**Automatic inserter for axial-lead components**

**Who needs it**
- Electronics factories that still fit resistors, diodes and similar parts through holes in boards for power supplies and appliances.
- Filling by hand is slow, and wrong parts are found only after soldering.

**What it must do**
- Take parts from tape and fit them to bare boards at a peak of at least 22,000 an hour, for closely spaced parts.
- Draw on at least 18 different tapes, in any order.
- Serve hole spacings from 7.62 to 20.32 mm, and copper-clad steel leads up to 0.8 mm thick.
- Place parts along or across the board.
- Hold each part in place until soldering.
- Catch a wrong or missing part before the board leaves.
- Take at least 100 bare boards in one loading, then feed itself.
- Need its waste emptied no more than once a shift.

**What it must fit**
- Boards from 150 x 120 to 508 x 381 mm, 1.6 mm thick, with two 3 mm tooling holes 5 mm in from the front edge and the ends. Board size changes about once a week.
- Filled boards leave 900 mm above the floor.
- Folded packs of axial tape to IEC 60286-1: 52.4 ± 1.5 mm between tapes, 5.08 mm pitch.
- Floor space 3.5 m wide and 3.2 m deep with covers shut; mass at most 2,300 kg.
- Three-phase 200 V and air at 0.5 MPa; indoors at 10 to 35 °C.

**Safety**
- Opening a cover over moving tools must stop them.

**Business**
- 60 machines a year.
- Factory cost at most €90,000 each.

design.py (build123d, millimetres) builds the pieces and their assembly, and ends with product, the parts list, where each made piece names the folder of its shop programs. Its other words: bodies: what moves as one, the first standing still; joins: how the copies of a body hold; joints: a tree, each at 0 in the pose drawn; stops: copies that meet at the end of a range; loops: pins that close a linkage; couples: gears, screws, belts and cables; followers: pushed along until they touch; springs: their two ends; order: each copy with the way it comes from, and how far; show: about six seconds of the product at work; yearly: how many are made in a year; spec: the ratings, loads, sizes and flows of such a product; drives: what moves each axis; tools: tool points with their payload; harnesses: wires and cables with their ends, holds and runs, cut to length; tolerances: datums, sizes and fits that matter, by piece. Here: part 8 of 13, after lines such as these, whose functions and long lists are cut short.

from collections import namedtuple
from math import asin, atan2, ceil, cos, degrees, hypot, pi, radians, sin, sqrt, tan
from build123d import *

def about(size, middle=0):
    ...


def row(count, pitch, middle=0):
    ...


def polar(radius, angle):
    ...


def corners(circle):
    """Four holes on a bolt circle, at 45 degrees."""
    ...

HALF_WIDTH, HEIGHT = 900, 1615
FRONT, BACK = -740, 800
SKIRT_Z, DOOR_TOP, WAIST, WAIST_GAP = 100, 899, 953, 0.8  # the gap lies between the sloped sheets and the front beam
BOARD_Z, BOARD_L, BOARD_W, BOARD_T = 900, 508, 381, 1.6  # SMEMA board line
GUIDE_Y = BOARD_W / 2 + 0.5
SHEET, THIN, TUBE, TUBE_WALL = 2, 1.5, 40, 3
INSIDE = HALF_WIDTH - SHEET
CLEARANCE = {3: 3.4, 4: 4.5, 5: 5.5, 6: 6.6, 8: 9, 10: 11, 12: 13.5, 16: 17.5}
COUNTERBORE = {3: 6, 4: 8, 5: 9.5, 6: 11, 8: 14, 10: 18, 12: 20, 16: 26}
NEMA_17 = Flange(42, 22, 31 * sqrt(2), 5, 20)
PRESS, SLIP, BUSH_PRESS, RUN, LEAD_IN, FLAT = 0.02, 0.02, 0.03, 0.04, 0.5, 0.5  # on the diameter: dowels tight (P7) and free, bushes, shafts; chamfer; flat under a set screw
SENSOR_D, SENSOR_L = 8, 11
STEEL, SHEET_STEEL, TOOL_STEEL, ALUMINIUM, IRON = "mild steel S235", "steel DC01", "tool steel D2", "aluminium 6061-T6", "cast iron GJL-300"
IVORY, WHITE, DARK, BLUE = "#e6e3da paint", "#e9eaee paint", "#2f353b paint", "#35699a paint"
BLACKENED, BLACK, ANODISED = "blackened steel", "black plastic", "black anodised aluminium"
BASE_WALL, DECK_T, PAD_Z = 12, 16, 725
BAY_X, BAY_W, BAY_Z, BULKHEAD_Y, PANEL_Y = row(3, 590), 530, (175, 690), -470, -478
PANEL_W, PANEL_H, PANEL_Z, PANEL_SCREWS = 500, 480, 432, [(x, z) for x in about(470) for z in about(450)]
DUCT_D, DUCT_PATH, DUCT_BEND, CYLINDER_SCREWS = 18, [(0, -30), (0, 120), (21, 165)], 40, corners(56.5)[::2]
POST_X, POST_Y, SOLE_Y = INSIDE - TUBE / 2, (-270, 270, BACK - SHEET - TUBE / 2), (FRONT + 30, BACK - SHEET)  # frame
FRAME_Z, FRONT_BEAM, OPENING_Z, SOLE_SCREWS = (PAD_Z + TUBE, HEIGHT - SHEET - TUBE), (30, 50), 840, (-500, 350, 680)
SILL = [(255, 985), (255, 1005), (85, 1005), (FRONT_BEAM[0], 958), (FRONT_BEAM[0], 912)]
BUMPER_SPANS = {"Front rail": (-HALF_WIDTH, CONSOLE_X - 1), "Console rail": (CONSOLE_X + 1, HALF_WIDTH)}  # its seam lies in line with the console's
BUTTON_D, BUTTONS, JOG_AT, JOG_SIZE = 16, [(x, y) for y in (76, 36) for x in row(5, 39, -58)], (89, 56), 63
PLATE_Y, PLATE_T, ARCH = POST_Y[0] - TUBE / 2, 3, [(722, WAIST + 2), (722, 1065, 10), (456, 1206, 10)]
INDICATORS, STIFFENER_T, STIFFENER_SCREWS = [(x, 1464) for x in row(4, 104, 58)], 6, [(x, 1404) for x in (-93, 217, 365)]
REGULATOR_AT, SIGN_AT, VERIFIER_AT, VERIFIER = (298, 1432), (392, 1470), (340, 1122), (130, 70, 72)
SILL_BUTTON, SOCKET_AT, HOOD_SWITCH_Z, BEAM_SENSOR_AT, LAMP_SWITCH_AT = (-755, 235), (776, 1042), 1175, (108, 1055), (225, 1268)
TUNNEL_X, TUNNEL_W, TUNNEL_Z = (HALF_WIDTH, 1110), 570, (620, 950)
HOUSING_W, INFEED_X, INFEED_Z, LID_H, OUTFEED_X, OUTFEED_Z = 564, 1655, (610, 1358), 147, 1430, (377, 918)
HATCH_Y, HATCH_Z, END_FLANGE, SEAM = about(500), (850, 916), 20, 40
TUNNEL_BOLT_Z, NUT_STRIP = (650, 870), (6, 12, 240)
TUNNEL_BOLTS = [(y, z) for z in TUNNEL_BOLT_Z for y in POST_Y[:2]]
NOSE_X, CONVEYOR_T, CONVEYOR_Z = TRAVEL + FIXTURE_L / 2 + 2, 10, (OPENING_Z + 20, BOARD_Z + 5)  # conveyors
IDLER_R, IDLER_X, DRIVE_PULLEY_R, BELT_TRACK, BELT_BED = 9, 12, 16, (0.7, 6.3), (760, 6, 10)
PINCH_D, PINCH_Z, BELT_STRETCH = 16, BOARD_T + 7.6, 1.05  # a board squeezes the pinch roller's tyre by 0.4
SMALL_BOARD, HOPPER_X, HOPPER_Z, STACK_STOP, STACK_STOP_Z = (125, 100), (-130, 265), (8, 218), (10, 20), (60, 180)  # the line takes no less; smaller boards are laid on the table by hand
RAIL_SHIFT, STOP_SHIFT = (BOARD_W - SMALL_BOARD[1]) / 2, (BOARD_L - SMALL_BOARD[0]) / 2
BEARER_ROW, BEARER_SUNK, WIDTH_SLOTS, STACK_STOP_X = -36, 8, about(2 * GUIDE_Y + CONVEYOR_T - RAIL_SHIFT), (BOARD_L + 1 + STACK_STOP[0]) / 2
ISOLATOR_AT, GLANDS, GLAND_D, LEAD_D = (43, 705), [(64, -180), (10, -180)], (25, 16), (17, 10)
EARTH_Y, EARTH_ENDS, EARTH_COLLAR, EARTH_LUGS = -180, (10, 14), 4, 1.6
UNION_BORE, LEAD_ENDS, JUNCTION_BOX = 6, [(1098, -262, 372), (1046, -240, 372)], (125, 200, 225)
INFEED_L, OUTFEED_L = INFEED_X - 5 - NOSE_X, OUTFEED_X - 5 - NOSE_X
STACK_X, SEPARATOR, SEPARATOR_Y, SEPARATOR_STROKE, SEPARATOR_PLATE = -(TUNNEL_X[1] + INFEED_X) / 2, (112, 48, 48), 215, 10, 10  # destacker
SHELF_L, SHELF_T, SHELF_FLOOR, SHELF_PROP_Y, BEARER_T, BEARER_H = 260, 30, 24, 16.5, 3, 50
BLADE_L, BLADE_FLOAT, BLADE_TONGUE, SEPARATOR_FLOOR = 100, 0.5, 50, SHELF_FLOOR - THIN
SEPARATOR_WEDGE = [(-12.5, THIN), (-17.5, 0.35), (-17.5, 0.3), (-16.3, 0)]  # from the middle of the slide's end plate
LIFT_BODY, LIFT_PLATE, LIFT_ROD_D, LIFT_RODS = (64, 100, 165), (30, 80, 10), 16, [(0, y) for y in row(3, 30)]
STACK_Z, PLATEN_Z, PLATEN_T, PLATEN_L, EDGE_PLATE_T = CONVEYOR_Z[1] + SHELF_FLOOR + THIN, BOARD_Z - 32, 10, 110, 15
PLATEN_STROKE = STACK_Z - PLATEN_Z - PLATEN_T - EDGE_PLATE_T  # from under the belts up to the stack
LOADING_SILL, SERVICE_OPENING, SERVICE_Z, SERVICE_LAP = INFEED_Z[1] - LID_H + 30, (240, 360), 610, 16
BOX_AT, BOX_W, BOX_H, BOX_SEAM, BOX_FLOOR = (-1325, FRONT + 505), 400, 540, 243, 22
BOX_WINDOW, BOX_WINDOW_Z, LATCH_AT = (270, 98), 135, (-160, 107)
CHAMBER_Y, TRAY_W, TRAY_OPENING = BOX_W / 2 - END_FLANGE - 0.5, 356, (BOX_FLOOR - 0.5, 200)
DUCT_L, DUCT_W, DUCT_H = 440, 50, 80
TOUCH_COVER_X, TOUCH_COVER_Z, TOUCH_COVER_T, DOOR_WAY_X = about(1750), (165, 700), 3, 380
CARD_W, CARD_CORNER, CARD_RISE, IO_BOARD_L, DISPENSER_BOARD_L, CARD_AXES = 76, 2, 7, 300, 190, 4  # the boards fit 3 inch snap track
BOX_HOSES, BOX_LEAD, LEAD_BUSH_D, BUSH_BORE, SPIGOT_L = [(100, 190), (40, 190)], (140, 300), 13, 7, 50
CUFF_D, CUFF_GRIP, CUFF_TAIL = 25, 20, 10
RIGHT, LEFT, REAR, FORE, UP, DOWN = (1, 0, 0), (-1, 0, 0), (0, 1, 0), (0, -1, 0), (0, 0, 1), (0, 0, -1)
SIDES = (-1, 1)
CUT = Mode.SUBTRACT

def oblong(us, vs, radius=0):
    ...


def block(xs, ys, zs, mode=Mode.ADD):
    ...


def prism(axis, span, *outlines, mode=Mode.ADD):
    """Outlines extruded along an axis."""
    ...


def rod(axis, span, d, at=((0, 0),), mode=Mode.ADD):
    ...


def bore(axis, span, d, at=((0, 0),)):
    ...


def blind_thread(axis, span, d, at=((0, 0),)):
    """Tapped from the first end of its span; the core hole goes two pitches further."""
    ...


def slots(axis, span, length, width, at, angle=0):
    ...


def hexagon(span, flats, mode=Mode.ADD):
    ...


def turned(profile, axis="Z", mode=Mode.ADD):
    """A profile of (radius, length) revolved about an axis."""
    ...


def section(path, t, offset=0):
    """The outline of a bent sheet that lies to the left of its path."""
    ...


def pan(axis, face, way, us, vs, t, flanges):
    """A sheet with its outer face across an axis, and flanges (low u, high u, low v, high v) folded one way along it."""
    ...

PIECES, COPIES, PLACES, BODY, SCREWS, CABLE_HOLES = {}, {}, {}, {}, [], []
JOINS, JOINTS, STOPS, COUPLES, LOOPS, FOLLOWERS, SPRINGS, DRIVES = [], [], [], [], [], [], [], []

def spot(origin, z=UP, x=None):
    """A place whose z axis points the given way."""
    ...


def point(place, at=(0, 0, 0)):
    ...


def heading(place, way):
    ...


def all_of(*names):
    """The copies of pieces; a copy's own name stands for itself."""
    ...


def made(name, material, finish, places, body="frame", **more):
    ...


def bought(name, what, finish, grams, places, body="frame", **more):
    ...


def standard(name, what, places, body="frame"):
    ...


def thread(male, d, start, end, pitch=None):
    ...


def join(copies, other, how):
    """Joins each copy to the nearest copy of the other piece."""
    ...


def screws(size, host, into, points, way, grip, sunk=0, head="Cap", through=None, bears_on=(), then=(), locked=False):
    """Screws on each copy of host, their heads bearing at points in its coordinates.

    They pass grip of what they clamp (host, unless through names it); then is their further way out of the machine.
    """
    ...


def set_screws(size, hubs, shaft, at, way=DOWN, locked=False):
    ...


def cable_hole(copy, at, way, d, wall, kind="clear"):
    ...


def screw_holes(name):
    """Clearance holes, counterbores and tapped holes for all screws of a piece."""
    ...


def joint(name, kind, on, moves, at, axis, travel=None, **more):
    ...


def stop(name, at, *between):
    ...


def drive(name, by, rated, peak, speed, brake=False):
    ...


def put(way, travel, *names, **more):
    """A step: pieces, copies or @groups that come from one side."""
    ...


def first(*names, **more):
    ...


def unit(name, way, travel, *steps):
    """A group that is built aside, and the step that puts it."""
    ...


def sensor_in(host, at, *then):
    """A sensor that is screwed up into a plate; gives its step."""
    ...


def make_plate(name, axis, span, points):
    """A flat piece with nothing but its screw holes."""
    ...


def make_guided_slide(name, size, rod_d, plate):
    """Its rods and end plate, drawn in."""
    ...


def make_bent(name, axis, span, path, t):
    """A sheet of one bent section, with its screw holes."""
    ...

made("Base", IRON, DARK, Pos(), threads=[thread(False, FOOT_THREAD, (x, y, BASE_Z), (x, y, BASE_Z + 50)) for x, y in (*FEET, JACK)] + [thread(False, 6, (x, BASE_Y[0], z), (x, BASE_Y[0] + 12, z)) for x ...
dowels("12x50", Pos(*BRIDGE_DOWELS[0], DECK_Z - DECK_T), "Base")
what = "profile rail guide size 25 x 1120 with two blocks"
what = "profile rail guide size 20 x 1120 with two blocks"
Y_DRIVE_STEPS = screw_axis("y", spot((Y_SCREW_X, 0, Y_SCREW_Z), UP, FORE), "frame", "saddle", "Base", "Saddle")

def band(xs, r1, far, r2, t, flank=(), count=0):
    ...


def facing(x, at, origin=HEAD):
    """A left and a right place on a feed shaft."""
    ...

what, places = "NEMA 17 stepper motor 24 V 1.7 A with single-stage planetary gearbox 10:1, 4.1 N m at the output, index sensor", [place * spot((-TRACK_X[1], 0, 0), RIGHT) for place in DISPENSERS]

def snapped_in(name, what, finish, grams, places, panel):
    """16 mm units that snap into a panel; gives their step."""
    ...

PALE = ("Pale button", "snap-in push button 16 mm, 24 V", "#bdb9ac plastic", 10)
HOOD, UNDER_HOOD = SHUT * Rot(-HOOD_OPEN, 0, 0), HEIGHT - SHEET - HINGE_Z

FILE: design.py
HOOD_STEPS = [
    *unit("hood", FORE, 900, first("Hood"), put(LEFT, 30, "Hood rib-1"), put(RIGHT, 30, "Hood rib-2"), put(heading(HOOD, DOWN), 30, "Stay lug", "Hood liner"), put(DOWN, 300, "Pane tape", "Hood magnet"), put(DOWN, 300, "Hood pane"),
          put(UP, 30, "Handle"), put(heading(PLACES["Hood edging-1"], FORE), 30, "Hood edging"), put(heading(HOOD, DOWN), 30, "Moving hinge leaf", "Fixed hinge leaf")),
    put(RIGHT, 100, "Stay tube-1", "Stay rod-1"), put(LEFT, 100, "Stay tube-2", "Stay rod-2"), put(RIGHT, 40, "Stay pin-1", "Stay pin-3"), put(LEFT, 40, "Stay pin-2", "Stay pin-4")]
STAY_BRACKET_STEPS = [step for k, hand, inward in ((1, "Left", RIGHT), (2, "Right", LEFT)) for step in unit(f"stay bracket {k}", FORE, 500, first(f"{hand} stay bracket"), put(inward, 30, f"Stay post-{k}"))]
SILL_STEPS = [*unit("sill", UP, 100, first("Sill"), *snapped_in(*PALE, [Pos(SILL_BUTTON[0], FRONT + SILL_BUTTON[1], SILL[1][1])], "Sill")), put(FORE, 30, *BUMPER_SPANS)]


# ================================================================ Dark head plate and what it carries
def make_head_plate():
    flank = [*ARCH[::-1], (INSIDE - 3, WAIST + 2), (INSIDE - 3, FRAME_Z[1] - 1)]
    with BuildPart() as plate:
        prism("Y", (-PLATE_T, 0), flank + [(-x, *rest) for x, *rest in flank[::-1]])
        bore("Y", (-PLATE_T, 0), BUTTON_D + 0.2, INDICATORS)
        bore("Y", (-PLATE_T, 0), 24, [REGULATOR_AT])  # air lines
        screw_holes("Head plate")
    return plate.part


def make_plate_stiffener():
    return make_bent("Plate stiffener", "X", (-130, 400), [(0, 12), (0, -30), (40, -30)], STIFFENER_T)


def make_regulator_plate():
    with BuildPart() as plate:
        prism("Z", (0, PLATE_T), oblong((-47, 36), (-85, 64), 4))
        bore("Z", (0, PLATE_T), 24)
        screw_holes("Regulator plate")
    return plate.part


def make_air_regulator():
    """Knob above, gauge in front, slim filter bowl and drain below."""
    with BuildPart() as regulator:
        block(about(40), about(46), (-18, 18))
        block(about(66), (-45, -20), (-18, -15))
        turned([(0, -114), (8, -114), (8, -106), (4, -106), (4, -100), (9, -100, 3), (9, 30), (5, 34), (5, 60), (12, 60, 2), (12, 78, 3), (3, 78), (3, 95), (0, 95)], "Y")
        turned([(0, 18), (21, 18), (21, 34, 2), (17, 34), (17, 31), (0, 31)])
        screw_holes("Air regulator")
    return regulator.part


def make_sign_plate():
    return make_plate("Sign plate", "Z", (0, 1), oblong(about(76), about(82), 2))


def make_verifier():
    w, depth, h = VERIFIER
    with BuildPart() as verifier:
        prism("Y", about(depth), oblong(about(w), about(h), 3))
        block((-55, 15), (-depth / 2, 2 - depth / 2), (6, 20), CUT)
        rod("Y", (-depth / 2 - 2, 0), 9, [(x, -13) for x in row(3, 22, -26)])
        screw_holes("Verifier")
    return verifier.part


def make_verifier_display():
    return make_plate("Verifier display", "Y", (0.5, 2), oblong((-54.9, 14.9), (6.1, 19.9)))


def make_verifier_knob():
    with BuildPart() as knob:
        turned([(0, 0), (7, 0), (6, 12, 1), (0, 12)])
    return knob.part


def make_verifier_bracket():
    return make_bent("Verifier bracket", "Z", about(140), [(0, 45), (0, 0), (15, 0)], SHEET)


def on_plate(at, off=0):
    return spot((at[0], PLATE_Y - PLATE_T - off, at[1]), FORE)


made("Head plate", STEEL, DARK, Pos(0, PLATE_Y, 0))
made("Plate stiffener", STEEL, DARK, Pos(0, PLATE_Y, STIFFENER_SCREWS[0][1]))
made("Regulator plate", STEEL, "#474a48 paint", on_plate(REGULATOR_AT))
bought("Air regulator", "filter regulator G1/4 with gauge, 0.5 MPa, rear ports", "aluminium", 260, on_plate(REGULATOR_AT, PLATE_T + 18))
bought("Sign plate", "self-adhesive sign plate 76 x 82", "#ece8e6 plastic", 8, on_plate(SIGN_AT), material="PVC")
what, AT_VERIFIER = "component verifier, 24 V 6 W", Pos(VERIFIER_AT[0], PLATE_Y + 15, VERIFIER_AT[1])
bought("Verifier", what, "#efece0 plastic", 520, AT_VERIFIER)
bought("Verifier display", what, BLACK, 2, AT_VERIFIER * Pos(0, -VERIFIER[1] / 2, 0))
bought("Verifier knob", what, BLACK, 2, AT_VERIFIER * spot((42, -VERIFIER[1] / 2, -10), FORE))
made("Verifier bracket", SHEET_STEEL, DARK, [Pos(VERIFIER_AT[0] + side * VERIFIER[0] / 2, PLATE_Y, VERIFIER_AT[1] + 36) * Rot(0, 90 - 90 * side, 0) for side in SIDES])
join("Sign plate", "Head plate", "glue")
join("Verifier bracket", "Head plate", "weld")
screws("M5x12", "Head plate", "Post", [(x, -PLATE_T, z) for x in about(2 * POST_X) for z in (1020, 1490)], REAR, PLATE_T)
screws("M6x16", "Head plate", "Plate stiffener", [(x, -PLATE_T, z) for x, z in STIFFENER_SCREWS], REAR, PLATE_T, head="Button")
screws("M6x16", "Air regulator", "Plate stiffener", [(x, -37, -15) for x in about(52)], DOWN, 3 * PLATE_T, head="Button", through=["Air regulator", "Regulator plate", "Head plate"])
for k, side in enumerate(SIDES, 1):
    screws("M4x8", f"Verifier bracket-{k}", "Verifier", [(SHEET, 28, -side * z) for z in (16, 56)], LEFT, SHEET, head="Button")
PIECES["Button screw M6x16"]["finish"] = "zinc steel"
PLATE_STEPS = unit("head plate", FORE, 500, first("Head plate"), put(REAR, 30, "Verifier bracket"), put(REAR, 30, "Plate stiffener"), put(FORE, 30, "Regulator plate", "Sign plate"), put(FORE, 30, "Air regulator"),
                   *snapped_in("Indicator", "square snap-in indicator lamp 16 mm, 24 V", "#d4d8cc plastic", 12, [on_plate(at) for at in INDICATORS], "Head plate"),
                   put(DOWN, 90, "Verifier", "Verifier display", "Verifier knob"))


# ================================================================ Conveyors and destacker
def conveyor_rail(name, length):
    """Its nose reaches over the table; z is counted from the board line."""
    low, high = (z - BOARD_Z for z in CONVEYOR_Z)
    with BuildPart() as rail:
        prism("Y", about(CONVEYOR_T), [(0, PINCH_Z + 7, 4), (2 * IDLER_X, PINCH_Z + 7, 4), (2 * IDLER_X + 16, high, 10), (length, high, 2), (length, low, 2), (170, low), (130, -19), (0, -19, 2)])
        bore("Y", about(CONVEYOR_T), NEMA_17.pilot + RUN, [(length - 23, -1 - DRIVE_PULLEY_R)])
        bore("Y", about(CONVEYOR_T), 5, [(IDLER_X, z) for z in (-1 - IDLER_R, PINCH_Z)])
        screw_holes(name)
    return rail.part


def make_infeed_front_rail():
    return conveyor_rail("Infeed front rail", INFEED_L)


def make_infeed_rear_rail():
    return conveyor_rail("Infeed rear rail", INFEED_L)


def make_outfeed_front_rail():
    return conveyor_rail("Outfeed front rail", OUTFEED_L)


def make_outfeed_rear_rail():
    return conveyor_rail("Outfeed rear rail", OUTFEED_L)


def make_conveyor_belt(length):
    with BuildPart() as belt:
        band(about(5), IDLER_R, (length - 23 - IDLER_X, IDLER_R - DRIVE_PULLEY_R), DRIVE_PULLEY_R, 1)
    return belt.part


def pulley_rim(r):
    (low, high), flange = BELT_TRACK, r + 0.8
    return [(flange, 0.2), (flange, low), (r, low), (r, high), (flange, high), (flange, 7.8)]


def make_conveyor_idler():
    with BuildPart() as idler:
        turned([(3.03, 0.2), *pulley_rim(IDLER_R), (3.03, 7.8)])
    return idler.part


def make_pinch_roller():
    with BuildPart() as roller:
        rod("Z", (0.2, 7.8), 10)
        rod("Z", (1, 6), PINCH_D)
        bore("Z", (0, 8), 6.06)
    return roller.part


def make_conveyor_pulley():
    with BuildPart() as pulley:
        turned([(2.5, 0.2), *pulley_rim(DRIVE_PULLEY_R), (7.5, 7.8), (7.5, 15), (2.5, 15)])
        screw_holes("Conveyor pulley")
    return pulley.part


def make_belt_bed():
    return make_plate("Belt bed", "Y", about(BELT_BED[1]), oblong(about(BELT_BED[0]), (-BELT_BED[2], 0)))


def make_conveyor_bearer():
    """Its sensor sees a board that waits before the table, or one that has left it. The rails are set to the board's width in its slots."""
    with BuildPart() as bearer:
        prism("Z", (0, CONVEYOR_Z[0] - OPENING_Z), oblong((-50, 18), about(480), 3))
        bore("Z", (0, CONVEYOR_Z[0] - OPENING_Z), SENSOR_D, [(BEARER_ROW, 0)])
        for top, width in ((CONVEYOR_Z[0] - OPENING_Z, CLEARANCE[5]), (BEARER_SUNK, COUNTERBORE[5])):
            slots("Z", (0, top), RAIL_SHIFT + width, width, [(BEARER_ROW, y) for y in WIDTH_SLOTS], 90)
        screw_holes("Conveyor bearer")
    return bearer.part


def make_housing_bearer():
    """Deep enough to carry the stack lift under a full hopper."""
    with BuildPart() as bearer:
        pan("Z", 0, -1, about(100), about(HOUSING_W - 2 * THIN), BEARER_T, [BEARER_H, BEARER_H, 30, 30])
        prism("Z", (-BEARER_T, 0), oblong(about(LIFT_PLATE[0] + 4), about(LIFT_PLATE[1] + 4), 4), mode=CUT)
        slots("Z", (-BEARER_T, 0), RAIL_SHIFT + CLEARANCE[5], CLEARANCE[5], [(0, y) for y in WIDTH_SLOTS], 90)
        screw_holes("Housing bearer")
    return bearer.part


def make_hopper_shelf():
    """The blade slides on the floor of its channel, which bears the stack's weight; the cylinder only pushes."""
    with BuildPart() as shelf:
        prism("Z", (0, SHELF_T), oblong(about(SHELF_L), (0.5, 80), 3))
        block(about(SEPARATOR[0] + 1), (0, 80), (SHELF_FLOOR, SHELF_T), CUT)
        flank = [(SEPARATOR[0] / 2 + 0.5, 80), (SEPARATOR[0] / 2 + 0.5, 18, 5.5), (BLADE_TONGUE / 2 + 7, 18), (BLADE_TONGUE / 2 + 7, 3, 5.5)]
        prism("Z", (SEPARATOR_FLOOR, SHELF_FLOOR), flank + [(-x, *rest) for x, *rest in flank[::-1]], mode=CUT)
        blind_thread("Z", (0, 12), 6, [(0, SHELF_PROP_Y)])
        screw_holes("Hopper shelf")
    return shelf.part


def make_shelf_prop():
    """Stands on the bearer, and keeps the shelf level against the wedge's thrust."""
    with BuildPart() as prop:
        rod("Z", (0, 10), 6)
        hexagon((CONVEYOR_Z[0] - CONVEYOR_Z[1], 0), 10)
    return prop.part


def make_hopper_wall():
    """Guides one long side of the stack; a stop in its slots guides one end. It stops short of the other, where a hand reaches down beside the stack and under it."""
    with BuildPart() as wall:
        prism("Y", (0, SHEET), [(HOPPER_X[0], HOPPER_Z[0]), *oblong(HOPPER_X, HOPPER_Z, 4)[1:]])
        prism("X", about(SHELF_L), section([(0, HOPPER_Z[0]), (0, 0), (35, 0)], SHEET))
        block(about(SEPARATOR[0] + 4), (0, 35), (0, HOPPER_Z[0] + 4), CUT)
        slots("Y", (0, SHEET), STOP_SHIFT + CLEARANCE[4], CLEARANCE[4], [(STACK_STOP_X - STOP_SHIFT / 2, z) for z in STACK_STOP_Z])
        screw_holes("Hopper wall")
    return wall.part


def make_stack_stop():
    return make_plate("Stack stop", "Z", (-SHELF_T / 2, HOPPER_Z[1]), oblong(about(STACK_STOP[0]), (-STACK_STOP[1], 0)))


def make_separator_blade():
    """When the platen has let the stack down by one board, its knife enters above that board. It floats on the slide's tongue, and its lower bevel rides up on the board."""
    with BuildPart() as blade:
        prism("X", about(BLADE_L), [(4.8, THIN), *SEPARATOR_WEDGE, (4.8, 0)])
        prism("Z", (0, THIN), oblong(about(BLADE_TONGUE + 0.4), (-SEPARATOR_PLATE / 2 - 0.2, 0.2), 1), mode=CUT)
    return blade.part


def make_separator_slide():
    """Its end plate is cut back over the blade, but for a tongue that drives it."""
    plain, (w, t, _) = make_guided_slide("Separator slide", SEPARATOR, 16, SEPARATOR_PLATE), SEPARATOR
    over = SHELF_FLOOR + THIN + BLADE_FLOAT - SEPARATOR_FLOOR - t / 2
    with BuildPart() as slide:
        add(plain)
        block(about(w), (-t / 2, over), (0, SEPARATOR_PLATE), CUT)
        prism("Y", (1 - t / 2, over), oblong(about(BLADE_TONGUE), (SEPARATOR_PLATE / 2, SEPARATOR_PLATE), 1))
    return slide.part


def make_stack_platen():
    """Small enough to rise between the rails and the stops at the smallest board."""
    return make_plate("Stack platen", "Z", (0, PLATEN_T), oblong(about(PLATEN_L), about(SMALL_BOARD[1] - 21), 8))


def make_edge_plate():
    """A change piece for wider boards, 21 narrower than they are: the stack presses their edges flat on it, right before the blades."""
    return make_plate("Edge plate", "Z", (0, EDGE_PLATE_T), oblong(about(PLATEN_L), about(BOARD_W - 21), 8))


def make_stack_lift():
    w, depth, length = LIFT_BODY
    with BuildPart() as actuator:
        prism("Z", (-length, 0), oblong(about(w), about(depth), 4))
        bore("Z", (-100, 0), LIFT_ROD_D + 0.06, LIFT_RODS)
        screw_holes("Stack lift")
    return actuator.part


def make_stack_lift_rod():
    """Its thrust rod, two guide rods and their end plate."""
    (w, depth, t), top = LIFT_PLATE, PLATEN_Z - CONVEYOR_Z[0] + BEARER_T
    with BuildPart() as slide:
        prism("Z", (top - t, top), oblong(about(w), about(depth), 3))
        rod("Z", (-98, top - t), LIFT_ROD_D, LIFT_RODS)
        screw_holes("Stack lift rod")
    return slide.part


def conveyor(side, line, length, housing_x):
    """Two edge belts, each with its own stepper, and a pinch roller at the table's end. Gives its steps."""
    turn, steps = Rot(0, 0, 90 - 90 * side), []
    (bearer,) = made("Conveyor bearer", ALUMINIUM, ANODISED, turn * Pos(POST_X, 0, OPENING_Z))
    (support,) = made("Housing bearer", SHEET_STEEL, WHITE, Pos(side * (TUNNEL_X[1] + housing_x) / 2, 0, CONVEYOR_Z[0]))
    screws("M6x25", [bearer], "Opening rail", [(0, y, 13) for y in about(300)], DOWN, 13, CONVEYOR_Z[0] - OPENING_Z - 13)
    for lane in SIDES:
        name, origin, inward = f"{line.lower()} {'rear' if lane == side else 'front'}", turn * Pos(NOSE_X, lane * GUIDE_Y, BOARD_Z), (0, -lane, 0)
        near, far = origin * spot((IDLER_X, 0, -1 - IDLER_R), inward), origin * spot((length - 23, 0, -1 - DRIVE_PULLEY_R), inward)
        above, axle = origin * spot((IDLER_X, 0, PINCH_Z), inward), [thread(False, 5, *((IDLER_X, y, z) for y in about(CONVEYOR_T))) for z in (-1 - IDLER_R, PINCH_Z)]
        (rail,) = made(f"{name.capitalize()} rail", ALUMINIUM, ANODISED, origin * Pos(0, lane * CONVEYOR_T / 2, 0), threads=axle)
        (bed,) = made("Belt bed", "acetal (POM)", BLACK, origin * Pos(length / 2 - 12, -lane * 3, -1))
        (idler,) = made("Conveyor idler", "acetal (POM)", BLACK, near, f"{name} idler")
        (roller,) = bought("Pinch roller", "roller 16 x 5 with a soft urethane tyre on an acetal hub, bore 6", "black rubber", 1.3, above, f"{name} pinch roller", material="rubber PU")
        pins = bought("Idler pin", "shoulder screw 6 x 8, M5", BLACKENED, 5, [near, above], threads=[thread(True, 5, (0, 0, 0), (0, 0, -9))])
        (pulley,) = made("Conveyor pulley", ALUMINIUM, "aluminium", far, name)
        what = "NEMA 17 stepper motor 24 V 1.2 A, 0.35 N m"
        motor = bought("Conveyor stepper", what, BLACK, 270, far * Pos(0, 0, -CONVEYOR_T))
        motor += bought("Conveyor stepper shaft", what, "steel", 8, far * Pos(0, 0, -CONVEYOR_T) * Rot(0, 0, 90), name)
        (belt,) = bought(f"{line} belt", f"endless elastic antistatic flat belt 5 x 1 x {round((2 * length + 10) / BELT_STRETCH, -1):.0f}, fitted with 5 % stretch", "black rubber", 12, origin * Pos(IDLER_X, -lane * 3.5, -1 - IDLER_R) * Rot(0, 0, -90), material="rubber PU")
        screws("M3x10", [rail], motor[0], [(length - 23 + x, -lane * 1.5, z - 1 - DRIVE_PULLEY_R) for x, z in corners(NEMA_17.circle)], (0, lane, 0), 6.5, 3.5)
        screws("M4x12", [bed], rail, [(x, -lane * 3, -5.5) for x in about(480)], (0, lane, 0), 6, head="Button", locked=True)
        screws("M5x20", [bearer], rail, [(BEARER_ROW, lane * (GUIDE_Y + CONVEYOR_T / 2), BEARER_SUNK)], UP, CONVEYOR_Z[0] - OPENING_Z - BEARER_SUNK, BEARER_SUNK)
        screws("M5x12", [support], rail, [(0, side * lane * (GUIDE_Y + CONVEYOR_T / 2), -BEARER_T)], UP, BEARER_T)
        set_screws("M3x4", pulley, motor[1], (FLAT - 6.5, 0, 11.5), RIGHT)
        joint(name, "hinge", "frame", name, point(far), REAR)
        joint(f"{name} idler", "hinge", "frame", f"{name} idler", point(near), REAR)
        joint(f"{name} pinch roller", "hinge", "frame", f"{name} pinch roller", point(above), REAR)
        COUPLES.append({"follows": f"{name} idler", "drive": name, "between": [idler, pulley], "belt": belt})
        drive(name, motor, 0.25, 0.35, 900)
        way = heading(far, UP)
        steps += unit(name, UP, 30, first(rail), put(-way, 40, *motor), put(way, 30, pulley, idler, roller, bed), put(way, 30, *pins), first(belt, in_place="threaded"))
    return unit(line.lower(), (side, 0, 0), 400, first(bearer), *steps) + [sensor_in(bearer, (-36, 0, 0), [-side * 60, 0, 0], [0, 0, 800])]


CONVEYOR_STEPS = conveyor(-1, "Infeed", INFEED_L, INFEED_X) + conveyor(1, "Outfeed", OUTFEED_L, OUTFEED_X)
CONVEYOR_RAILS = all_of("Infeed front rail", "Infeed rear rail", "Outfeed front rail", "Outfeed rear rail")
HOPPERS, SEPARATORS = [Pos(STACK_X, 0, CONVEYOR_Z[1]) * Rot(0, 0, a) for a in (180, 0)], ["front separator", "rear separator"]
made("Hopper shelf", ALUMINIUM, "aluminium", [place * Pos(0, GUIDE_Y, 0) for place in HOPPERS], threads=[thread(False, 6, (0, SHELF_PROP_Y, 0), (0, SHELF_PROP_Y, 12))])
bought("Shelf prop", "hexagon spacer 10 x 45, stud M6 x 10", "zinc steel", 32, [PLACES[shelf] * Pos(0, SHELF_PROP_Y, 0) for shelf in all_of("Hopper shelf")], threads=[thread(True, 6, (0, 0, 0), (0, 0, 10))])
made("Hopper wall", "stainless steel 304", "stainless steel", [place * Pos(0, GUIDE_Y + 0.5, SHELF_T) for place in HOPPERS])
made("Stack stop", ALUMINIUM, "aluminium", [PLACES[wall] * Pos(STACK_STOP_X, 0, 0) for wall in all_of("Hopper wall")])
what, places = "guided air cylinder, bore 32, stroke 10", [place * spot((0, SEPARATOR_Y, SEPARATOR_FLOOR + SEPARATOR[1] / 2), FORE) for place in HOPPERS]
bought("Separator cylinder", what, "aluminium", 650, places)
bought("Separator slide", what, "steel", 560, [place * Pos(0, 0, SEPARATOR_STROKE) for place in places], SEPARATORS)
BLADES = made("Separator blade", "stainless steel 420", "stainless steel", [place * Pos(0, SEPARATOR_Y - SEPARATOR_STROKE - SEPARATOR_PLATE / 2, SHELF_FLOOR) for place in HOPPERS], ["front blade", "rear blade"])
what = "guide-rod linear actuator, stepper 57 square, 24 V 2.8 A, 1.9 N m, screw Tr12x3, stroke 60, 1000 N, self-locking, home switch"
bought("Stack lift", what, BLACK, 2400, Pos(STACK_X, 0, CONVEYOR_Z[0] - BEARER_T))
bought("Stack lift rod", what, "steel", 580, Pos(STACK_X, 0, CONVEYOR_Z[0] - BEARER_T), "platen")
made("Stack platen", ALUMINIUM, "aluminium", Pos(STACK_X, 0, PLATEN_Z), "platen")
made("Edge plate", ALUMINIUM, "aluminium", Pos(STACK_X, 0, PLATEN_Z + PLATEN_T), "platen")
bought("Board stack", "ten bare circuit boards 508 x 381 x 1.6", "#1f5d3e plastic", 5700, Pos(STACK_X, 0, STACK_Z), prop=True)
for shelf, rail in zip(all_of("Hopper shelf"), CONVEYOR_RAILS):
    screws("M4x40", shelf, rail, [(x, CONVEYOR_T / 2 + 0.5, SHELF_T - 5) for x in about(170)], DOWN, SHELF_T - 5, 5)
screws("M4x8", "Hopper wall", "Hopper shelf", [(x, 22, SHEET) for x in about(200)], DOWN, SHEET, head="Button")
for wall, bar in zip(all_of("Hopper wall"), all_of("Stack stop")):
    screws("M4x16", wall, bar, [(STACK_STOP_X, SHEET, z) for z in STACK_STOP_Z], FORE, SHEET)
screws("M5x50", "Separator cylinder", "Hopper shelf", [(x, SEPARATOR[1] / 2 - 8, -SEPARATOR[2] / 2) for x in about(40)], FORE, SEPARATOR[1] - 8, 8)
screws("M6x16", "Housing bearer-1", "Stack lift", [(side * 25, side * 38, 0) for side in SIDES], DOWN, BEARER_T, head="Button")
screws("M5x12", "Stack platen", "Stack lift rod", [(x, y, 4.5) for x, y in LIFT_RODS[::2]], DOWN, 4.5, PLATEN_T - 4.5)
screws("M6x16", "Edge plate", "Stack platen", [(x, 0, 7) for x in about(80)], DOWN, 7, EDGE_PLATE_T - 7, head="Button")
joint("stack lift", "slide", "frame", "platen", (STACK_X, 0, PLATEN_Z), UP, (0, PLATEN_STROKE))
drive("stack lift", ["Stack lift-1", "Stack lift rod-1"], 1000, 1300, 15)
for k, name in enumerate(SEPARATORS, 1):
    joint(name, "slide", "frame", name, point(places[k - 1]), heading(places[k - 1], DOWN), (0, SEPARATOR_STROKE))
    drive(name, [f"Separator cylinder-{k}", f"Separator slide-{k}"], 340, 400, 100)
    blade = BLADES[k - 1]
    joint(BODY[blade], "slide", name, BODY[blade], point(PLACES[blade]), UP, (0, BLADE_FLOAT), holds_by="load")
    stop(BODY[blade], 0, blade, f"Hopper shelf-{k}")
    stop(BODY[blade], BLADE_FLOAT, blade, f"Separator slide-{k}")


# ================================================================ Tunnels and side housings
def wrap(name, length, width, zs, seam=0):
    """Front, back and the face between them, which lies at the second height. A back too deep for the brake ends at a seam."""
    (rim, face), way = zs, 1 if zs[1] > zs[0] else -1
    return make_bent(name, "X", about(length), [(width / 2, face - way * seam if seam else rim), (width / 2, face), (-width / 2, face), (-width / 2, rim)][::way], THIN)


def housing_end(name, width, zs, hatch=HATCH_Z):
    """Spot-welded into its shell; the boards pass through its hatch."""
    with BuildPart() as end:
        pan("X", 0, 1, about(width - 2 * THIN), zs, SHEET, (END_FLANGE, END_FLANGE, END_FLANGE, 0))
        if hatch:
            prism("X", (0, SHEET), oblong(HATCH_Y, hatch, 4), mode=CUT)
        screw_holes(name)
    return end.part


def make_left_tunnel():
    return wrap("Left tunnel", TUNNEL_X[1] - TUNNEL_X[0], TUNNEL_W, TUNNEL_Z)


def make_right_tunnel():
    shell = wrap("Right tunnel", TUNNEL_X[1] - TUNNEL_X[0], TUNNEL_W, TUNNEL_Z)
    with BuildPart() as tunnel:
        add(shell)
        bore("Y", (-TUNNEL_W / 2, 0), 60, [ISOLATOR_AT])
    return tunnel.part


def make_tunnel_end():
    return housing_end("Tunnel end", TUNNEL_W, (TUNNEL_Z[0] + THIN, TUNNEL_Z[1] - 2 * THIN))


def make_tunnel_floor():
    with BuildPart() as floor:
        prism("Z", (0, THIN), oblong(about(TUNNEL_X[1] - TUNNEL_X[0] - 1), about(TUNNEL_W - 2 * THIN - 1), 2))
        for (x, y), d in zip(GLANDS, GLAND_D):
            bore("Z", (0, THIN), d + 0.3, [(x, y)])
        screw_holes("Tunnel floor")
    return floor.part


def make_infeed_housing():
    return wrap("Infeed housing", INFEED_X - TUNNEL_X[1], HOUSING_W, INFEED_Z[::-1], SEAM)


def make_infeed_back():
    return make_plate("Infeed back", "Y", (-THIN, 0), oblong(about(INFEED_X - TUNNEL_X[1]), (INFEED_Z[0] + SEAM, INFEED_Z[1])))


def make_infeed_end():
    return housing_end("Infeed end", HOUSING_W, (INFEED_Z[0] + THIN, INFEED_Z[1]))


def make_loading_end():
    """Closes the infeed. It ends low behind the lid's skirt, and the hopper is filled over it"""
    return housing_end("Loading end", HOUSING_W, (INFEED_Z[0] + THIN, LOADING_SILL), None)


def make_nut_strip():
    """Carries the threads by which a housing hangs on its tunnel"""
    return make_plate("Nut strip", "Z", about(NUT_STRIP[2]), oblong(about(NUT_STRIP[0]), about(NUT_STRIP[1])))


def make_infeed_lid():
    with BuildPart() as lid:
        pan("Z", THIN, -1, about(INFEED_X - TUNNEL_X[1] + 4 * THIN), about(HOUSING_W + 4 * THIN), THIN, [LID_H] * 4)
    return lid.part


def make_outfeed_housing():
    return wrap("Outfeed housing", OUTFEED_X - TUNNEL_X[1], HOUSING_W, OUTFEED_Z, SEAM)


def make_outfeed_back():
    """The rails' clamp screws are reached through its opening"""
    with BuildPart() as panel:
        prism("Y", (-THIN, 0), oblong(about(OUTFEED_X - TUNNEL_X[1]), (OUTFEED_Z[0], OUTFEED_Z[1] - SEAM)))
        prism("Y", (-THIN, 0), oblong(about(SERVICE_OPENING[0]), about(SERVICE_OPENING[1], SERVICE_Z), 30), mode=CUT)
        screw_holes("Outfeed back")
    return panel.part


def make_service_cover():
    return make_plate("Service cover", "Y", (0, THIN), oblong(about(OUTFEED_X - TUNNEL_X[1] - 4), about(SERVICE_OPENING[1] + 2 * SERVICE_LAP), 6))


def make_outfeed_end():
    return housing_end("Outfeed end", HOUSING_W, (OUTFEED_Z[0] + THIN, OUTFEED_Z[1] - 2 * THIN), (HATCH_Z[0], HATCH_Z[1] + 10))


def make_outfeed_floor():
    return make_plate("Outfeed floor", "Z", (0, THIN), oblong(about(OUTFEED_X - TUNNEL_X[1] - 1), about(HOUSING_W - 2 * THIN - 1), 2))


def make_junction_box():
    w, depth, h = JUNCTION_BOX
    return make_plate("Junction box", "Z", (-h, 0), oblong(about(w), about(depth), 5))


def make_isolator():
    with BuildPart() as isolator:
        prism("Z", (0, 14), oblong(about(98), about(96), 8))
        rod("Z", (-70, 0), 58)
        bore("Z", (-10, 14), 10.06)
        screw_holes("Isolator")
    return isolator.part


def make_isolator_handle():
    with BuildPart() as handle:
        rod("Z", (-9.95, 14.05), 10)
        rod("Z", (14.05, 22), 68)
        prism("Z", (22, 44), oblong((-36, 54), about(20), 8))
    return handle.part


def make_gland(d, lead):
    """Its thread points to -z."""
    with BuildPart() as gland:
        rod("Z", (-10, 0), d)
        hexagon((0, 20), d + 5)
        bore("Z", (-10, 20), lead)
    return gland.part


def make_earth_stud():
    """Its collar bites through the paint; the ring lugs lie between collar and lock nut."""
    with BuildPart() as bolt:
        rod("Z", (-EARTH_ENDS[0], EARTH_ENDS[1]), 5)
        hexagon((0, EARTH_COLLAR), 10)
    return bolt.part


def ends_of(middle, length):
    return [Pos(middle - length / 2, 0, 0), Pos(middle + length / 2, 0, 0) * Rot(0, 0, 180)]


TUNNELS, OUTFEED_MIDDLE = about(sum(TUNNEL_X)), (TUNNEL_X[1] + OUTFEED_X) / 2
made("Left tunnel", SHEET_STEEL, IVORY, Pos(TUNNELS[0], 0, 0))
made("Right tunnel", SHEET_STEEL, IVORY, Pos(TUNNELS[1], 0, 0))
made("Tunnel end", SHEET_STEEL, IVORY, [place for x in TUNNELS for place in ends_of(x, TUNNEL_X[1] - TUNNEL_X[0])])
made("Tunnel floor", SHEET_STEEL, IVORY, facing(TUNNELS[1], (0, TUNNEL_Z[0]), Pos()))
made("Infeed housing", SHEET_STEEL, WHITE, Pos(STACK_X, 0, 0))
made("Infeed back", SHEET_STEEL, WHITE, Pos(STACK_X, HOUSING_W / 2, 0))
for name, place in zip(("Loading end", "Infeed end"), ends_of(STACK_X, INFEED_X - TUNNEL_X[1])):
    made(name, SHEET_STEEL, WHITE, place)
made("Infeed lid", SHEET_STEEL, WHITE, Pos(STACK_X, 0, INFEED_Z[1]))
bought("Junction box", "junction box 125 x 200 x 225 with 24 terminals", "#d6dee8 plastic", 1400, Pos(JUNCTION_BOX[0] / 2 - INFEED_X, (JUNCTION_BOX[1] - HOUSING_W) / 2, INFEED_Z[0]))
made("Outfeed housing", SHEET_STEEL, WHITE, Pos(OUTFEED_MIDDLE, 0, 0))
made("Outfeed back", SHEET_STEEL, WHITE, Pos(OUTFEED_MIDDLE, HOUSING_W / 2, 0))
made("Service cover", SHEET_STEEL, WHITE, Pos(OUTFEED_MIDDLE, HOUSING_W / 2, SERVICE_Z))
made("Outfeed end", SHEET_STEEL, WHITE, ends_of(OUTFEED_MIDDLE, OUTFEED_X - TUNNEL_X[1]))
made("Outfeed floor", SHEET_STEEL, WHITE, Pos(OUTFEED_MIDDLE, 0, OUTFEED_Z[0]))
what, AT_ISOLATOR = "main isolator switch, three poles, 32 A, lockable handle", spot((TUNNELS[1] + ISOLATOR_AT[0], -TUNNEL_W / 2, ISOLATOR_AT[1]), FORE)
bought("Isolator", what, BLACK, 300, AT_ISOLATOR)
bought("Isolator handle", what, BLACK, 60, AT_ISOLATOR, "isolator")
for name, what, (x, y), d, grams in zip(("Mains gland", "Air union"), ("cable gland", "push-in bulkhead union for 10 hose,"), GLANDS, GLAND_D, (22, 10)):
    bought(name, f"{what} M{d}x1.5", BLACK, grams, spot((TUNNELS[1] + x, y, TUNNEL_Z[0] + THIN)), threads=[thread(True, d, (0, 0, 0), (0, 0, -10), 1.5)])
    bought(f"{name} nut", f"gland lock nut M{d}x1.5", BLACK, grams / 7, spot((TUNNELS[1] + x, y, TUNNEL_Z[0]), DOWN), threads=[thread(False, d, (0, 0, 0), (0, 0, 6), 1.5)])
JOINS += [[end, f"{hand} tunnel-1", "weld"] for end, hand in zip(all_of("Tunnel end"), ("Left", "Left", "Right", "Right"))]  # spot welds
for k, line in enumerate(("Infeed", "Outfeed"), 1):
    join([*all_of(f"{line} end"), f"Housing bearer-{k}"], f"{line} housing", "weld")
    join([*all_of(f"{line} end"), f"Housing bearer-{k}"], f"{line} back", "weld")
JOINS += [[piece, wall, how] for piece, how in (("Loading end-1", "weld"), ("Infeed lid-1", "rests")) for wall in all_of("Infeed housing", "Infeed back")]
for inner, outer, line in (("Tunnel end-2", "Tunnel end-1", "Infeed"), ("Tunnel end-3", "Tunnel end-4", "Outfeed")):
    bolts, inward = [(SHEET, y, z) for y, z in TUNNEL_BOLTS], 40 if line == "Outfeed" else -40
    screws("M5x12", inner, "Base", bolts[:2], LEFT, 2 * SHEET, through=[inner, "Skirt"], then=[(inward, 0, 0), (0, 0, -300)])
    screws("M5x12", inner, "Post", bolts[2:], LEFT, 2 * SHEET, through=[inner, "Skirt"], then=[(inward, 0, 0), (0, 0, -300)])
    join(made("Nut strip", STEEL, WHITE, [PLACES[outer] * Pos(-SHEET - NUT_STRIP[0] / 2, y, sum(TUNNEL_BOLT_Z) / 2) for y in POST_Y[:2]]), f"{line} end", "weld")
    screws("M5x12", outer, "Nut strip", bolts, LEFT, 2 * SHEET, through=[outer, f"{line} end"], then=[(-inward, 0, 0), (0, 0, -300)])
JOINS += [[end, "Outfeed floor-1", "weld"] for end in all_of("Outfeed end")]
screws("M4x8", "Tunnel floor", "Tunnel end", [(x, y, 0) for x in about(TUNNEL_X[1] - TUNNEL_X[0] - 25) for y in about(TUNNEL_W - 110)][:3], UP, THIN, head="Button")
screws("M4x8", "Service cover", "Outfeed end", [(x, THIN, z) for x in about(OUTFEED_X - TUNNEL_X[1] - 25) for z in about(300)], FORE, 2 * THIN, head="Button", through=["Service cover", "Outfeed back"])
screws("M4x8", "Isolator", "Isolator", [(x, y, -THIN) for x, y in corners(96)[::2]], UP, THIN, head="Button", through=["Right tunnel"])
screws("M5x12", "Junction box", "Junction box", [(0, y, THIN) for y in about(120)], DOWN, THIN, through=["Infeed housing"], then=[(0, 0, 760)])
EARTH = spot((HALF_WIDTH + SHEET, EARTH_Y, PAD_Z + TUBE / 2), RIGHT)
bought("Earth stud", "earthing bolt M5 with a toothed collar", "brass", 7, EARTH, threads=[thread(True, 5, (0, 0, 0), (0, 0, -EARTH_ENDS[0])), thread(True, 5, (0, 0, EARTH_COLLAR), (0, 0, EARTH_ENDS[1]))])
standard("Earth lock nut", "ISO7040 M5", EARTH * Pos(0, 0, EARTH_COLLAR + EARTH_LUGS))
for sheet in ("Tunnel end-3", "Skirt-2"):
    cable_hole(sheet, point(EARTH), LEFT, CLEARANCE[5], 2 * SHEET)
cable_hole("Sole rail-2", point(EARTH, (0, 0, -2 * SHEET)), LEFT, 5, EARTH_ENDS[0], "tap")
joint("isolator", "hinge", "frame", "isolator", point(AT_ISOLATOR), FORE, (0, 90), holds_by=["Isolator-1", "Isolator handle-1"])

LINE_STEPS = [
    *unit("left tunnel", LEFT, 800, first("Left tunnel"), put(LEFT, 30, "Tunnel end-1"), put(RIGHT, 30, "Tunnel end-2")),
    *unit("right tunnel", RIGHT, 600, first("Right tunnel"), put(LEFT, 30, "Tunnel end-3"), put(RIGHT, 30, "Tunnel end-4")),
    *(first(name, path=[[40, 0, 0], [0, 0, -300]]) for name in ("Earth stud", "Earth lock nut")),
    *unit("infeed housing", LEFT, 600, first("Infeed housing"), put(UP, 550, "Housing bearer-1"), put(LEFT, 30, "Loading end-1"),
          *unit("infeed end", RIGHT, 30, first("Infeed end-1"), put(LEFT, 30, *all_of("Nut strip")[:2])), put(REAR, 30, "Infeed back"), put(DOWN, 30, "Junction box")),
    *unit("outfeed housing", RIGHT, 400, first("Outfeed housing"), put(DOWN, 500, "Housing bearer-2"), *unit("outfeed end", LEFT, 30, first("Outfeed end-1"), put(RIGHT, 30, *all_of("Nut strip")[2:])),
          put(RIGHT, 30, "Outfeed end-2"), put(REAR, 30, "Outfeed back"), put(DOWN, 30, "Outfeed floor")),
    first("Stack lift", "Stack lift rod", path=[[0, 0, -70], [120, 0, 0], [0, 0, 750]]), put(UP, 500, "Stack platen"), put(UP, 500, "Edge plate"),
    *(step for k in (1, 2) for step in unit(f"hopper shelf {k}", UP, 500, first(f"Hopper shelf-{k}"), put(DOWN, 20, f"Shelf prop-{k}"))), put(UP, 500, "Separator blade"),
    *(put(UP, 500, f"Separator cylinder-{k}", f"Separator slide-{k}") for k in (1, 2)),
    *(step for k in (1, 2) for step in unit(f"hopper wall {k}", UP, 500, first(f"Hopper wall-{k}"), put(UP, 30, f"Stack stop-{k}"))),
    put(UP, 500, "Board stack"), put(REAR, 30, "Service cover"), put(FORE, 80, "Isolator", "Isolator handle"), put(DOWN, 30, "Tunnel floor-1"),
    *unit("gland plate", DOWN, 300, first("Tunnel floor-2"), put(UP, 30, "Mains gland", "Air union"), put(DOWN, 30, "Mains gland nut", "Air union nut"))]

# ================================================================ Scrap collector
def make_collector_shell():
    with BuildPart() as shell:
        prism("Y", about(BOX_W), section([(BOX_W / 2, 0), (BOX_W / 2, BOX_H), (-BOX_W / 2, BOX_H), (-BOX_W / 2, BOX_H - SEAM)], THIN))
        bore("Z", (BOX_H - THIN, BOX_H), BUTTON_D + 0.2)
        screw_holes("Collector shell")
    return shell.part


def make_collector_side():
    return make_plate("Collector side", "X", (0, THIN), oblong(about(BOX_W), (0, BOX_H - SEAM)))


def make_collector_front():
    with BuildPart() as front:
        pan("Y", 0, 1, BOX_INSIDE, (BOX_SEAM + 1, BOX_H - THIN), THIN, [END_FLANGE] * 4)
    return front.part


def make_collector_back():
    """The hoses enter below the shelf, the blower's air leaves above it."""
    with BuildPart() as back:
        pan("Y", 0, -1, BOX_INSIDE, (2, BOX_H - THIN), SHEET, [END_FLANGE] * 4)
        slots("Y", (-SHEET, 0), 160, 5, [(0, z) for z in row(8, 12, 440)])
        bore("Y", (-SHEET, 0), CUFF_D + 3, BOX_HOSES)
        bore("Y", (-SHEET, 0), LEAD_BUSH_D, [BOX_LEAD])
        screw_holes("Collector back")
    return back.part


def make_collector_floor():
    with BuildPart() as floor:
        pan("Z", 0, -1, BOX_INSIDE, about(2 * (CHAMBER_Y - SHEET)), SHEET, (END_FLANGE, END_FLANGE, 0, 0))
    return floor.part


def make_collector_shelf():
    """With floor and sides it closes the suction chamber: the hoses enter its rear leg, and the drawer seals on its front leg."""
    top = BOX_SEAM + 2
    with BuildPart() as shelf:
        prism("X", BOX_INSIDE, section([(CHAMBER_Y, 2), (CHAMBER_Y, top), (-CHAMBER_Y, top), (-CHAMBER_Y, 2)], SHEET))
        bore("Z", (top - SHEET, top), 140)
        bore("Y", (0, CHAMBER_Y), DUCT_D - 2, BOX_HOSES)
        prism("Y", (-CHAMBER_Y, 0), oblong(about(TRAY_W + 4), TRAY_OPENING, 1), mode=CUT)
        screw_holes("Collector shelf")
    return shelf.part


def make_drawer_front():
    with BuildPart() as front:
        pan("Y", 0, 1, about(BOX_W - 2 * THIN - 1), (4, BOX_SEAM - 2), THIN, [15] * 4)
        prism("Y", (0, THIN), oblong(about(BOX_WINDOW[0]), about(BOX_WINDOW[1], BOX_WINDOW_Z), 2), mode=CUT)
        screw_holes("Drawer front")
    return front.part


def make_drawer_tray():
    with BuildPart() as tray:
        pan("Z", 0, 1, about(TRAY_W), (THIN, BOX_W / 2 + CHAMBER_Y - SHEET), THIN, (170, 170, 0, 130))
    return tray.part


def make_drawer_runner():
    return make_plate("Drawer runner", "X", about(20), oblong(about(330), about(120), 4))


def make_drawer_seal():
    """Drawn as the shut drawer squeezes it."""
    (low, high), span = TRAY_OPENING, (THIN, BOX_W / 2 - CHAMBER_Y)
    with BuildPart() as seal:
        for lap, mode in ((14, Mode.ADD), (2, CUT)):
            prism("Y", span, oblong(about(TRAY_W + 4 + 2 * lap), (low - lap, high + lap), lap), mode=mode)
    return seal.part


def make_drawer_window():
    return make_plate("Drawer window", "Y", (0, 6), oblong(about(BOX_WINDOW[0] + 36), about(BOX_WINDOW[1] + 16), 4))


def make_drawer_latch():
    with BuildPart() as latch:
        prism("X", (0, 4.5), oblong(about(64), about(26), 3))
        prism("Z", about(20), [(2, -18), (22, -18, 4), (22, 4, 4), (2, 18)])
        screw_holes("Drawer latch")
    return latch.part


def make_blower():
    with BuildPart() as blower:
        turned([(70, 0), (110, 0), (110, 4), (90, 4), (90, 130, 15), (55, 130), (55, 230, 10), (0, 230), (0, 10), (70, 10)])
        screw_holes("Blower")
    return blower.part


BOX, BOX_INSIDE = Pos(*BOX_AT, 0), about(BOX_W - 2 * THIN)
BOX_FRONT = BOX * Pos(0, -BOX_W / 2, 0)
made("Collector shell", SHEET_STEEL, WHITE, BOX)
made("Collector side", SHEET_STEEL, WHITE, BOX * Pos(-BOX_W / 2, 0, 0))
made("Collector front", SHEET_STEEL, WHITE, BOX_FRONT)
made("Collector back", SHEET_STEEL, WHITE, BOX * Pos(0, BOX_W / 2, 0))
made("Hose spigot", STEEL, WHITE, [BOX * spot((x, CHAMBER_Y, z), REAR) for x, z in BOX_HOSES])
made("Collector floor", SHEET_STEEL, WHITE, BOX * Pos(0, 0, BOX_FLOOR))
made("Collector shelf", SHEET_STEEL, WHITE, BOX)
made("Drawer front", SHEET_STEEL, WHITE, BOX_FRONT, "drawer")
made("Drawer tray", SHEET_STEEL, WHITE, BOX_FRONT * Pos(0, 0, BOX_FLOOR), "drawer")
made("Drawer runner", "felt", "grey felt", [BOX * Pos(x, 0, BOX_FLOOR + 100) for x in about(BOX_W - 2 * THIN - 20)])
bought("Drawer seal", "self-adhesive closed-cell foam strip 12 x 22, 1130 long", "black foam", 25, BOX_FRONT, "drawer", material="foam")
made("Drawer window", "acrylic", "#3c3840 plastic", BOX_FRONT * Pos(0, THIN, BOX_WINDOW_Z), "drawer")
bought("Drawer latch", "toggle latch 64 x 26", "steel", 60, BOX * Pos(BOX_W / 2, *LATCH_AT))
bought("Blower", "suction blower 200 V 400 W with inlet filter and thermal cut-out, 8 kPa", "aluminium", 5200, BOX * Pos(0, 0, BOX_SEAM + 2))
join("Drawer tray", "Drawer front", "weld")
join(all_of("Drawer seal", "Drawer window"), "Drawer front", "glue")
join(all_of("Collector floor", "Hose spigot"), "Collector shelf", "weld")
for side, wall in zip(SIDES, ("Collector side", "Collector shell")):
    join(all_of("Collector front", "Collector floor", "Collector shelf"), wall, "weld")  # the chamber's seams are welded tight
    join(f"Drawer runner-{SIDES.index(side) + 1}", wall, "glue")
    screws("M4x6", "Collector shell", "Collector back", [(side * BOX_W / 2, BOX_W / 2 - 12, z) for z in (80, 460)], (-side, 0, 0), THIN, head="Button", through=[wall])
screws("M4x8", "Drawer front", "Drawer window", [(x, 0, z) for x in about(BOX_WINDOW[0] + 20) for z in about(BOX_WINDOW[1] - 4, BOX_WINDOW_Z)], REAR, THIN, head="Button")
screws("M4x6", "Drawer latch", "Collector shell", [(4.5, y, 0) for y in about(50)], LEFT, 4.5, head="Button")
screws("M4x12", "Blower", "Collector shelf", [(*polar(101, a), 4) for a in (90, 200, 340)], DOWN, 4, head="Button", locked=True, then=[(0, 300, 0)])
joint("drawer", "slide", "frame", "drawer", point(BOX_FRONT, (0, 0, BOX_FLOOR)), FORE, (0, 250), comes_out=True)
stop("drawer", 0, "Drawer tray-1", "Collector shelf-1")
COLLECTOR_STEPS = unit("scrap collector", FORE, 900, first("Collector shell"), *unit("suction chamber", FORE, 450, first("Collector shelf"), put(DOWN, 30, "Collector floor"), put(REAR, 30, "Hose spigot")),
                       put(FORE, 30, "Collector front"), put(LEFT, 30, "Collector side"), *(first(runner, path=[[-side * 40, 0, 0], [0, -400, 0]]) for side, runner in zip(SIDES, all_of("Drawer runner"))),
                       put(REAR, 330, "Blower"), put(RIGHT, 20, "Drawer latch"), *snapped_in(*PALE, [BOX * Pos(0, 0, BOX_H)], "Collector shell"),
                       *unit("drawer", FORE, 400, first("Drawer front"), put(REAR, 30, "Drawer tray"), put(REAR, 30, "Drawer window"), put(REAR, 400, "Drawer seal")))


# ================================================================ Electrical bays
def bay_panel(name):
    return make_plate(name, "Z", (-SHEET, 0), oblong(about(PANEL_W), about(PANEL_H), 4))


def make_control_panel():
    return bay_panel("Control panel")


def make_drive_panel():
    return bay_panel("Drive panel")


def make_power_panel():
    return bay_panel("Power panel")


def make_device(name, size, fins=0):
    """A unit that is screwed to a panel by two ears, with its terminals in front and upright cooling fins at its sides."""
    w, h, depth = size
    with BuildPart() as device:
        block(about(w), about(h + 24), (0, 3))
        prism("Z", (3, depth - 10), oblong(about(w), about(h), 2))
        for y in about(h / 2):
            block(about(w / 2), about(h / 3, y), (depth - 10, depth))
        if fins:
            prism("Y", about(h), *(oblong(about(20, x), about(4, 12 + 6 * k)) for x in about(w) for k in range(fins)), mode=CUT)
        screw_holes(name)
    return device.part


def make_hat_rail():
    """EN 60715, 35 x 7.5."""
    flank = [(13.5, 0), (13.5, 6.5), (17.5, 6.5), (17.5, 7.5), (12.5, 7.5), (12.5, 1)]
    return make_plate("Hat rail", "X", about(DUCT_L), flank + [(-y, z) for y, z in flank[::-1]])


def make_rail_device(size, poles, toggle=False):
    """A unit that snaps onto the hat rail, with a well above and below for the screws of each pole or group of terminals."""
    w, h, depth = size
    flank = [(17.5, 0), (17.5, -1), (16.9, -1), (17.9, -3.5), (h / 2, -3.5), (h / 2, depth - 22), (h / 4, depth - 22), (h / 4, depth - 8)]
    with BuildPart() as device:
        prism("X", about(w), flank + [(-y, z) for y, z in flank[::-1]])
        prism("Z", (depth - 26, depth - 22), *(oblong(about(w / poles - 2, x), about(7, y)) for x in row(poles, w / poles) for y in about(0.75 * h)), mode=CUT)
        if toggle:
            prism("X", about(w - 8), [(-2, depth - 8), (8, depth - 8), (13, depth + 2, 1), (7, depth + 4, 1)])
    return device.part


def make_wire_duct():
    with BuildPart() as duct:
        block(about(DUCT_L), about(DUCT_W), (0, DUCT_H))
        block(about(DUCT_L), about(DUCT_W - 3), (1.5, DUCT_H), CUT)
        prism("Z", (12, DUCT_H), *(oblong(about(12, x), about(DUCT_W)) for x in row(21, 20)), mode=CUT)
        screw_holes("Wire duct")
    return duct.part


def make_io_board():
    return make_plate("IO board", "Z", (0, BOARD_T), oblong(about(IO_BOARD_L), about(CARD_W), CARD_CORNER))


def make_touch_cover():
    """Keeps hands out of all three bays when their doors are open; it comes off only with a key. The door switches' leads pass its notch."""
    with BuildPart() as cover:
        prism("Y", (-TOUCH_COVER_T, 0), oblong(TOUCH_COVER_X, TOUCH_COVER_Z, 6))
        slots("Y", (-TOUCH_COVER_T, 0), 80, 12, [(DOOR_WAY_X, TOUCH_COVER_Z[1])], 90)
        screw_holes("Touch cover")
    return cover.part


CONTROL, DRIVE, POWER = (spot((x, PANEL_Y - SHEET, PANEL_Z), FORE) for x in BAY_X)
GALVANISED, RAILS = "galvanised steel DX51D", [POWER * Pos(0, y, 0) for y in (150, -20)]
made("Control panel", GALVANISED, "zinc steel", CONTROL)
made("Drive panel", GALVANISED, "zinc steel", DRIVE)
made("Power panel", GALVANISED, "zinc steel", POWER)
bought("Controller", "machine controller with motion card, 24 V 60 W", "#4a4e54 paint", 3200, CONTROL * Pos(-60, 115, 0))
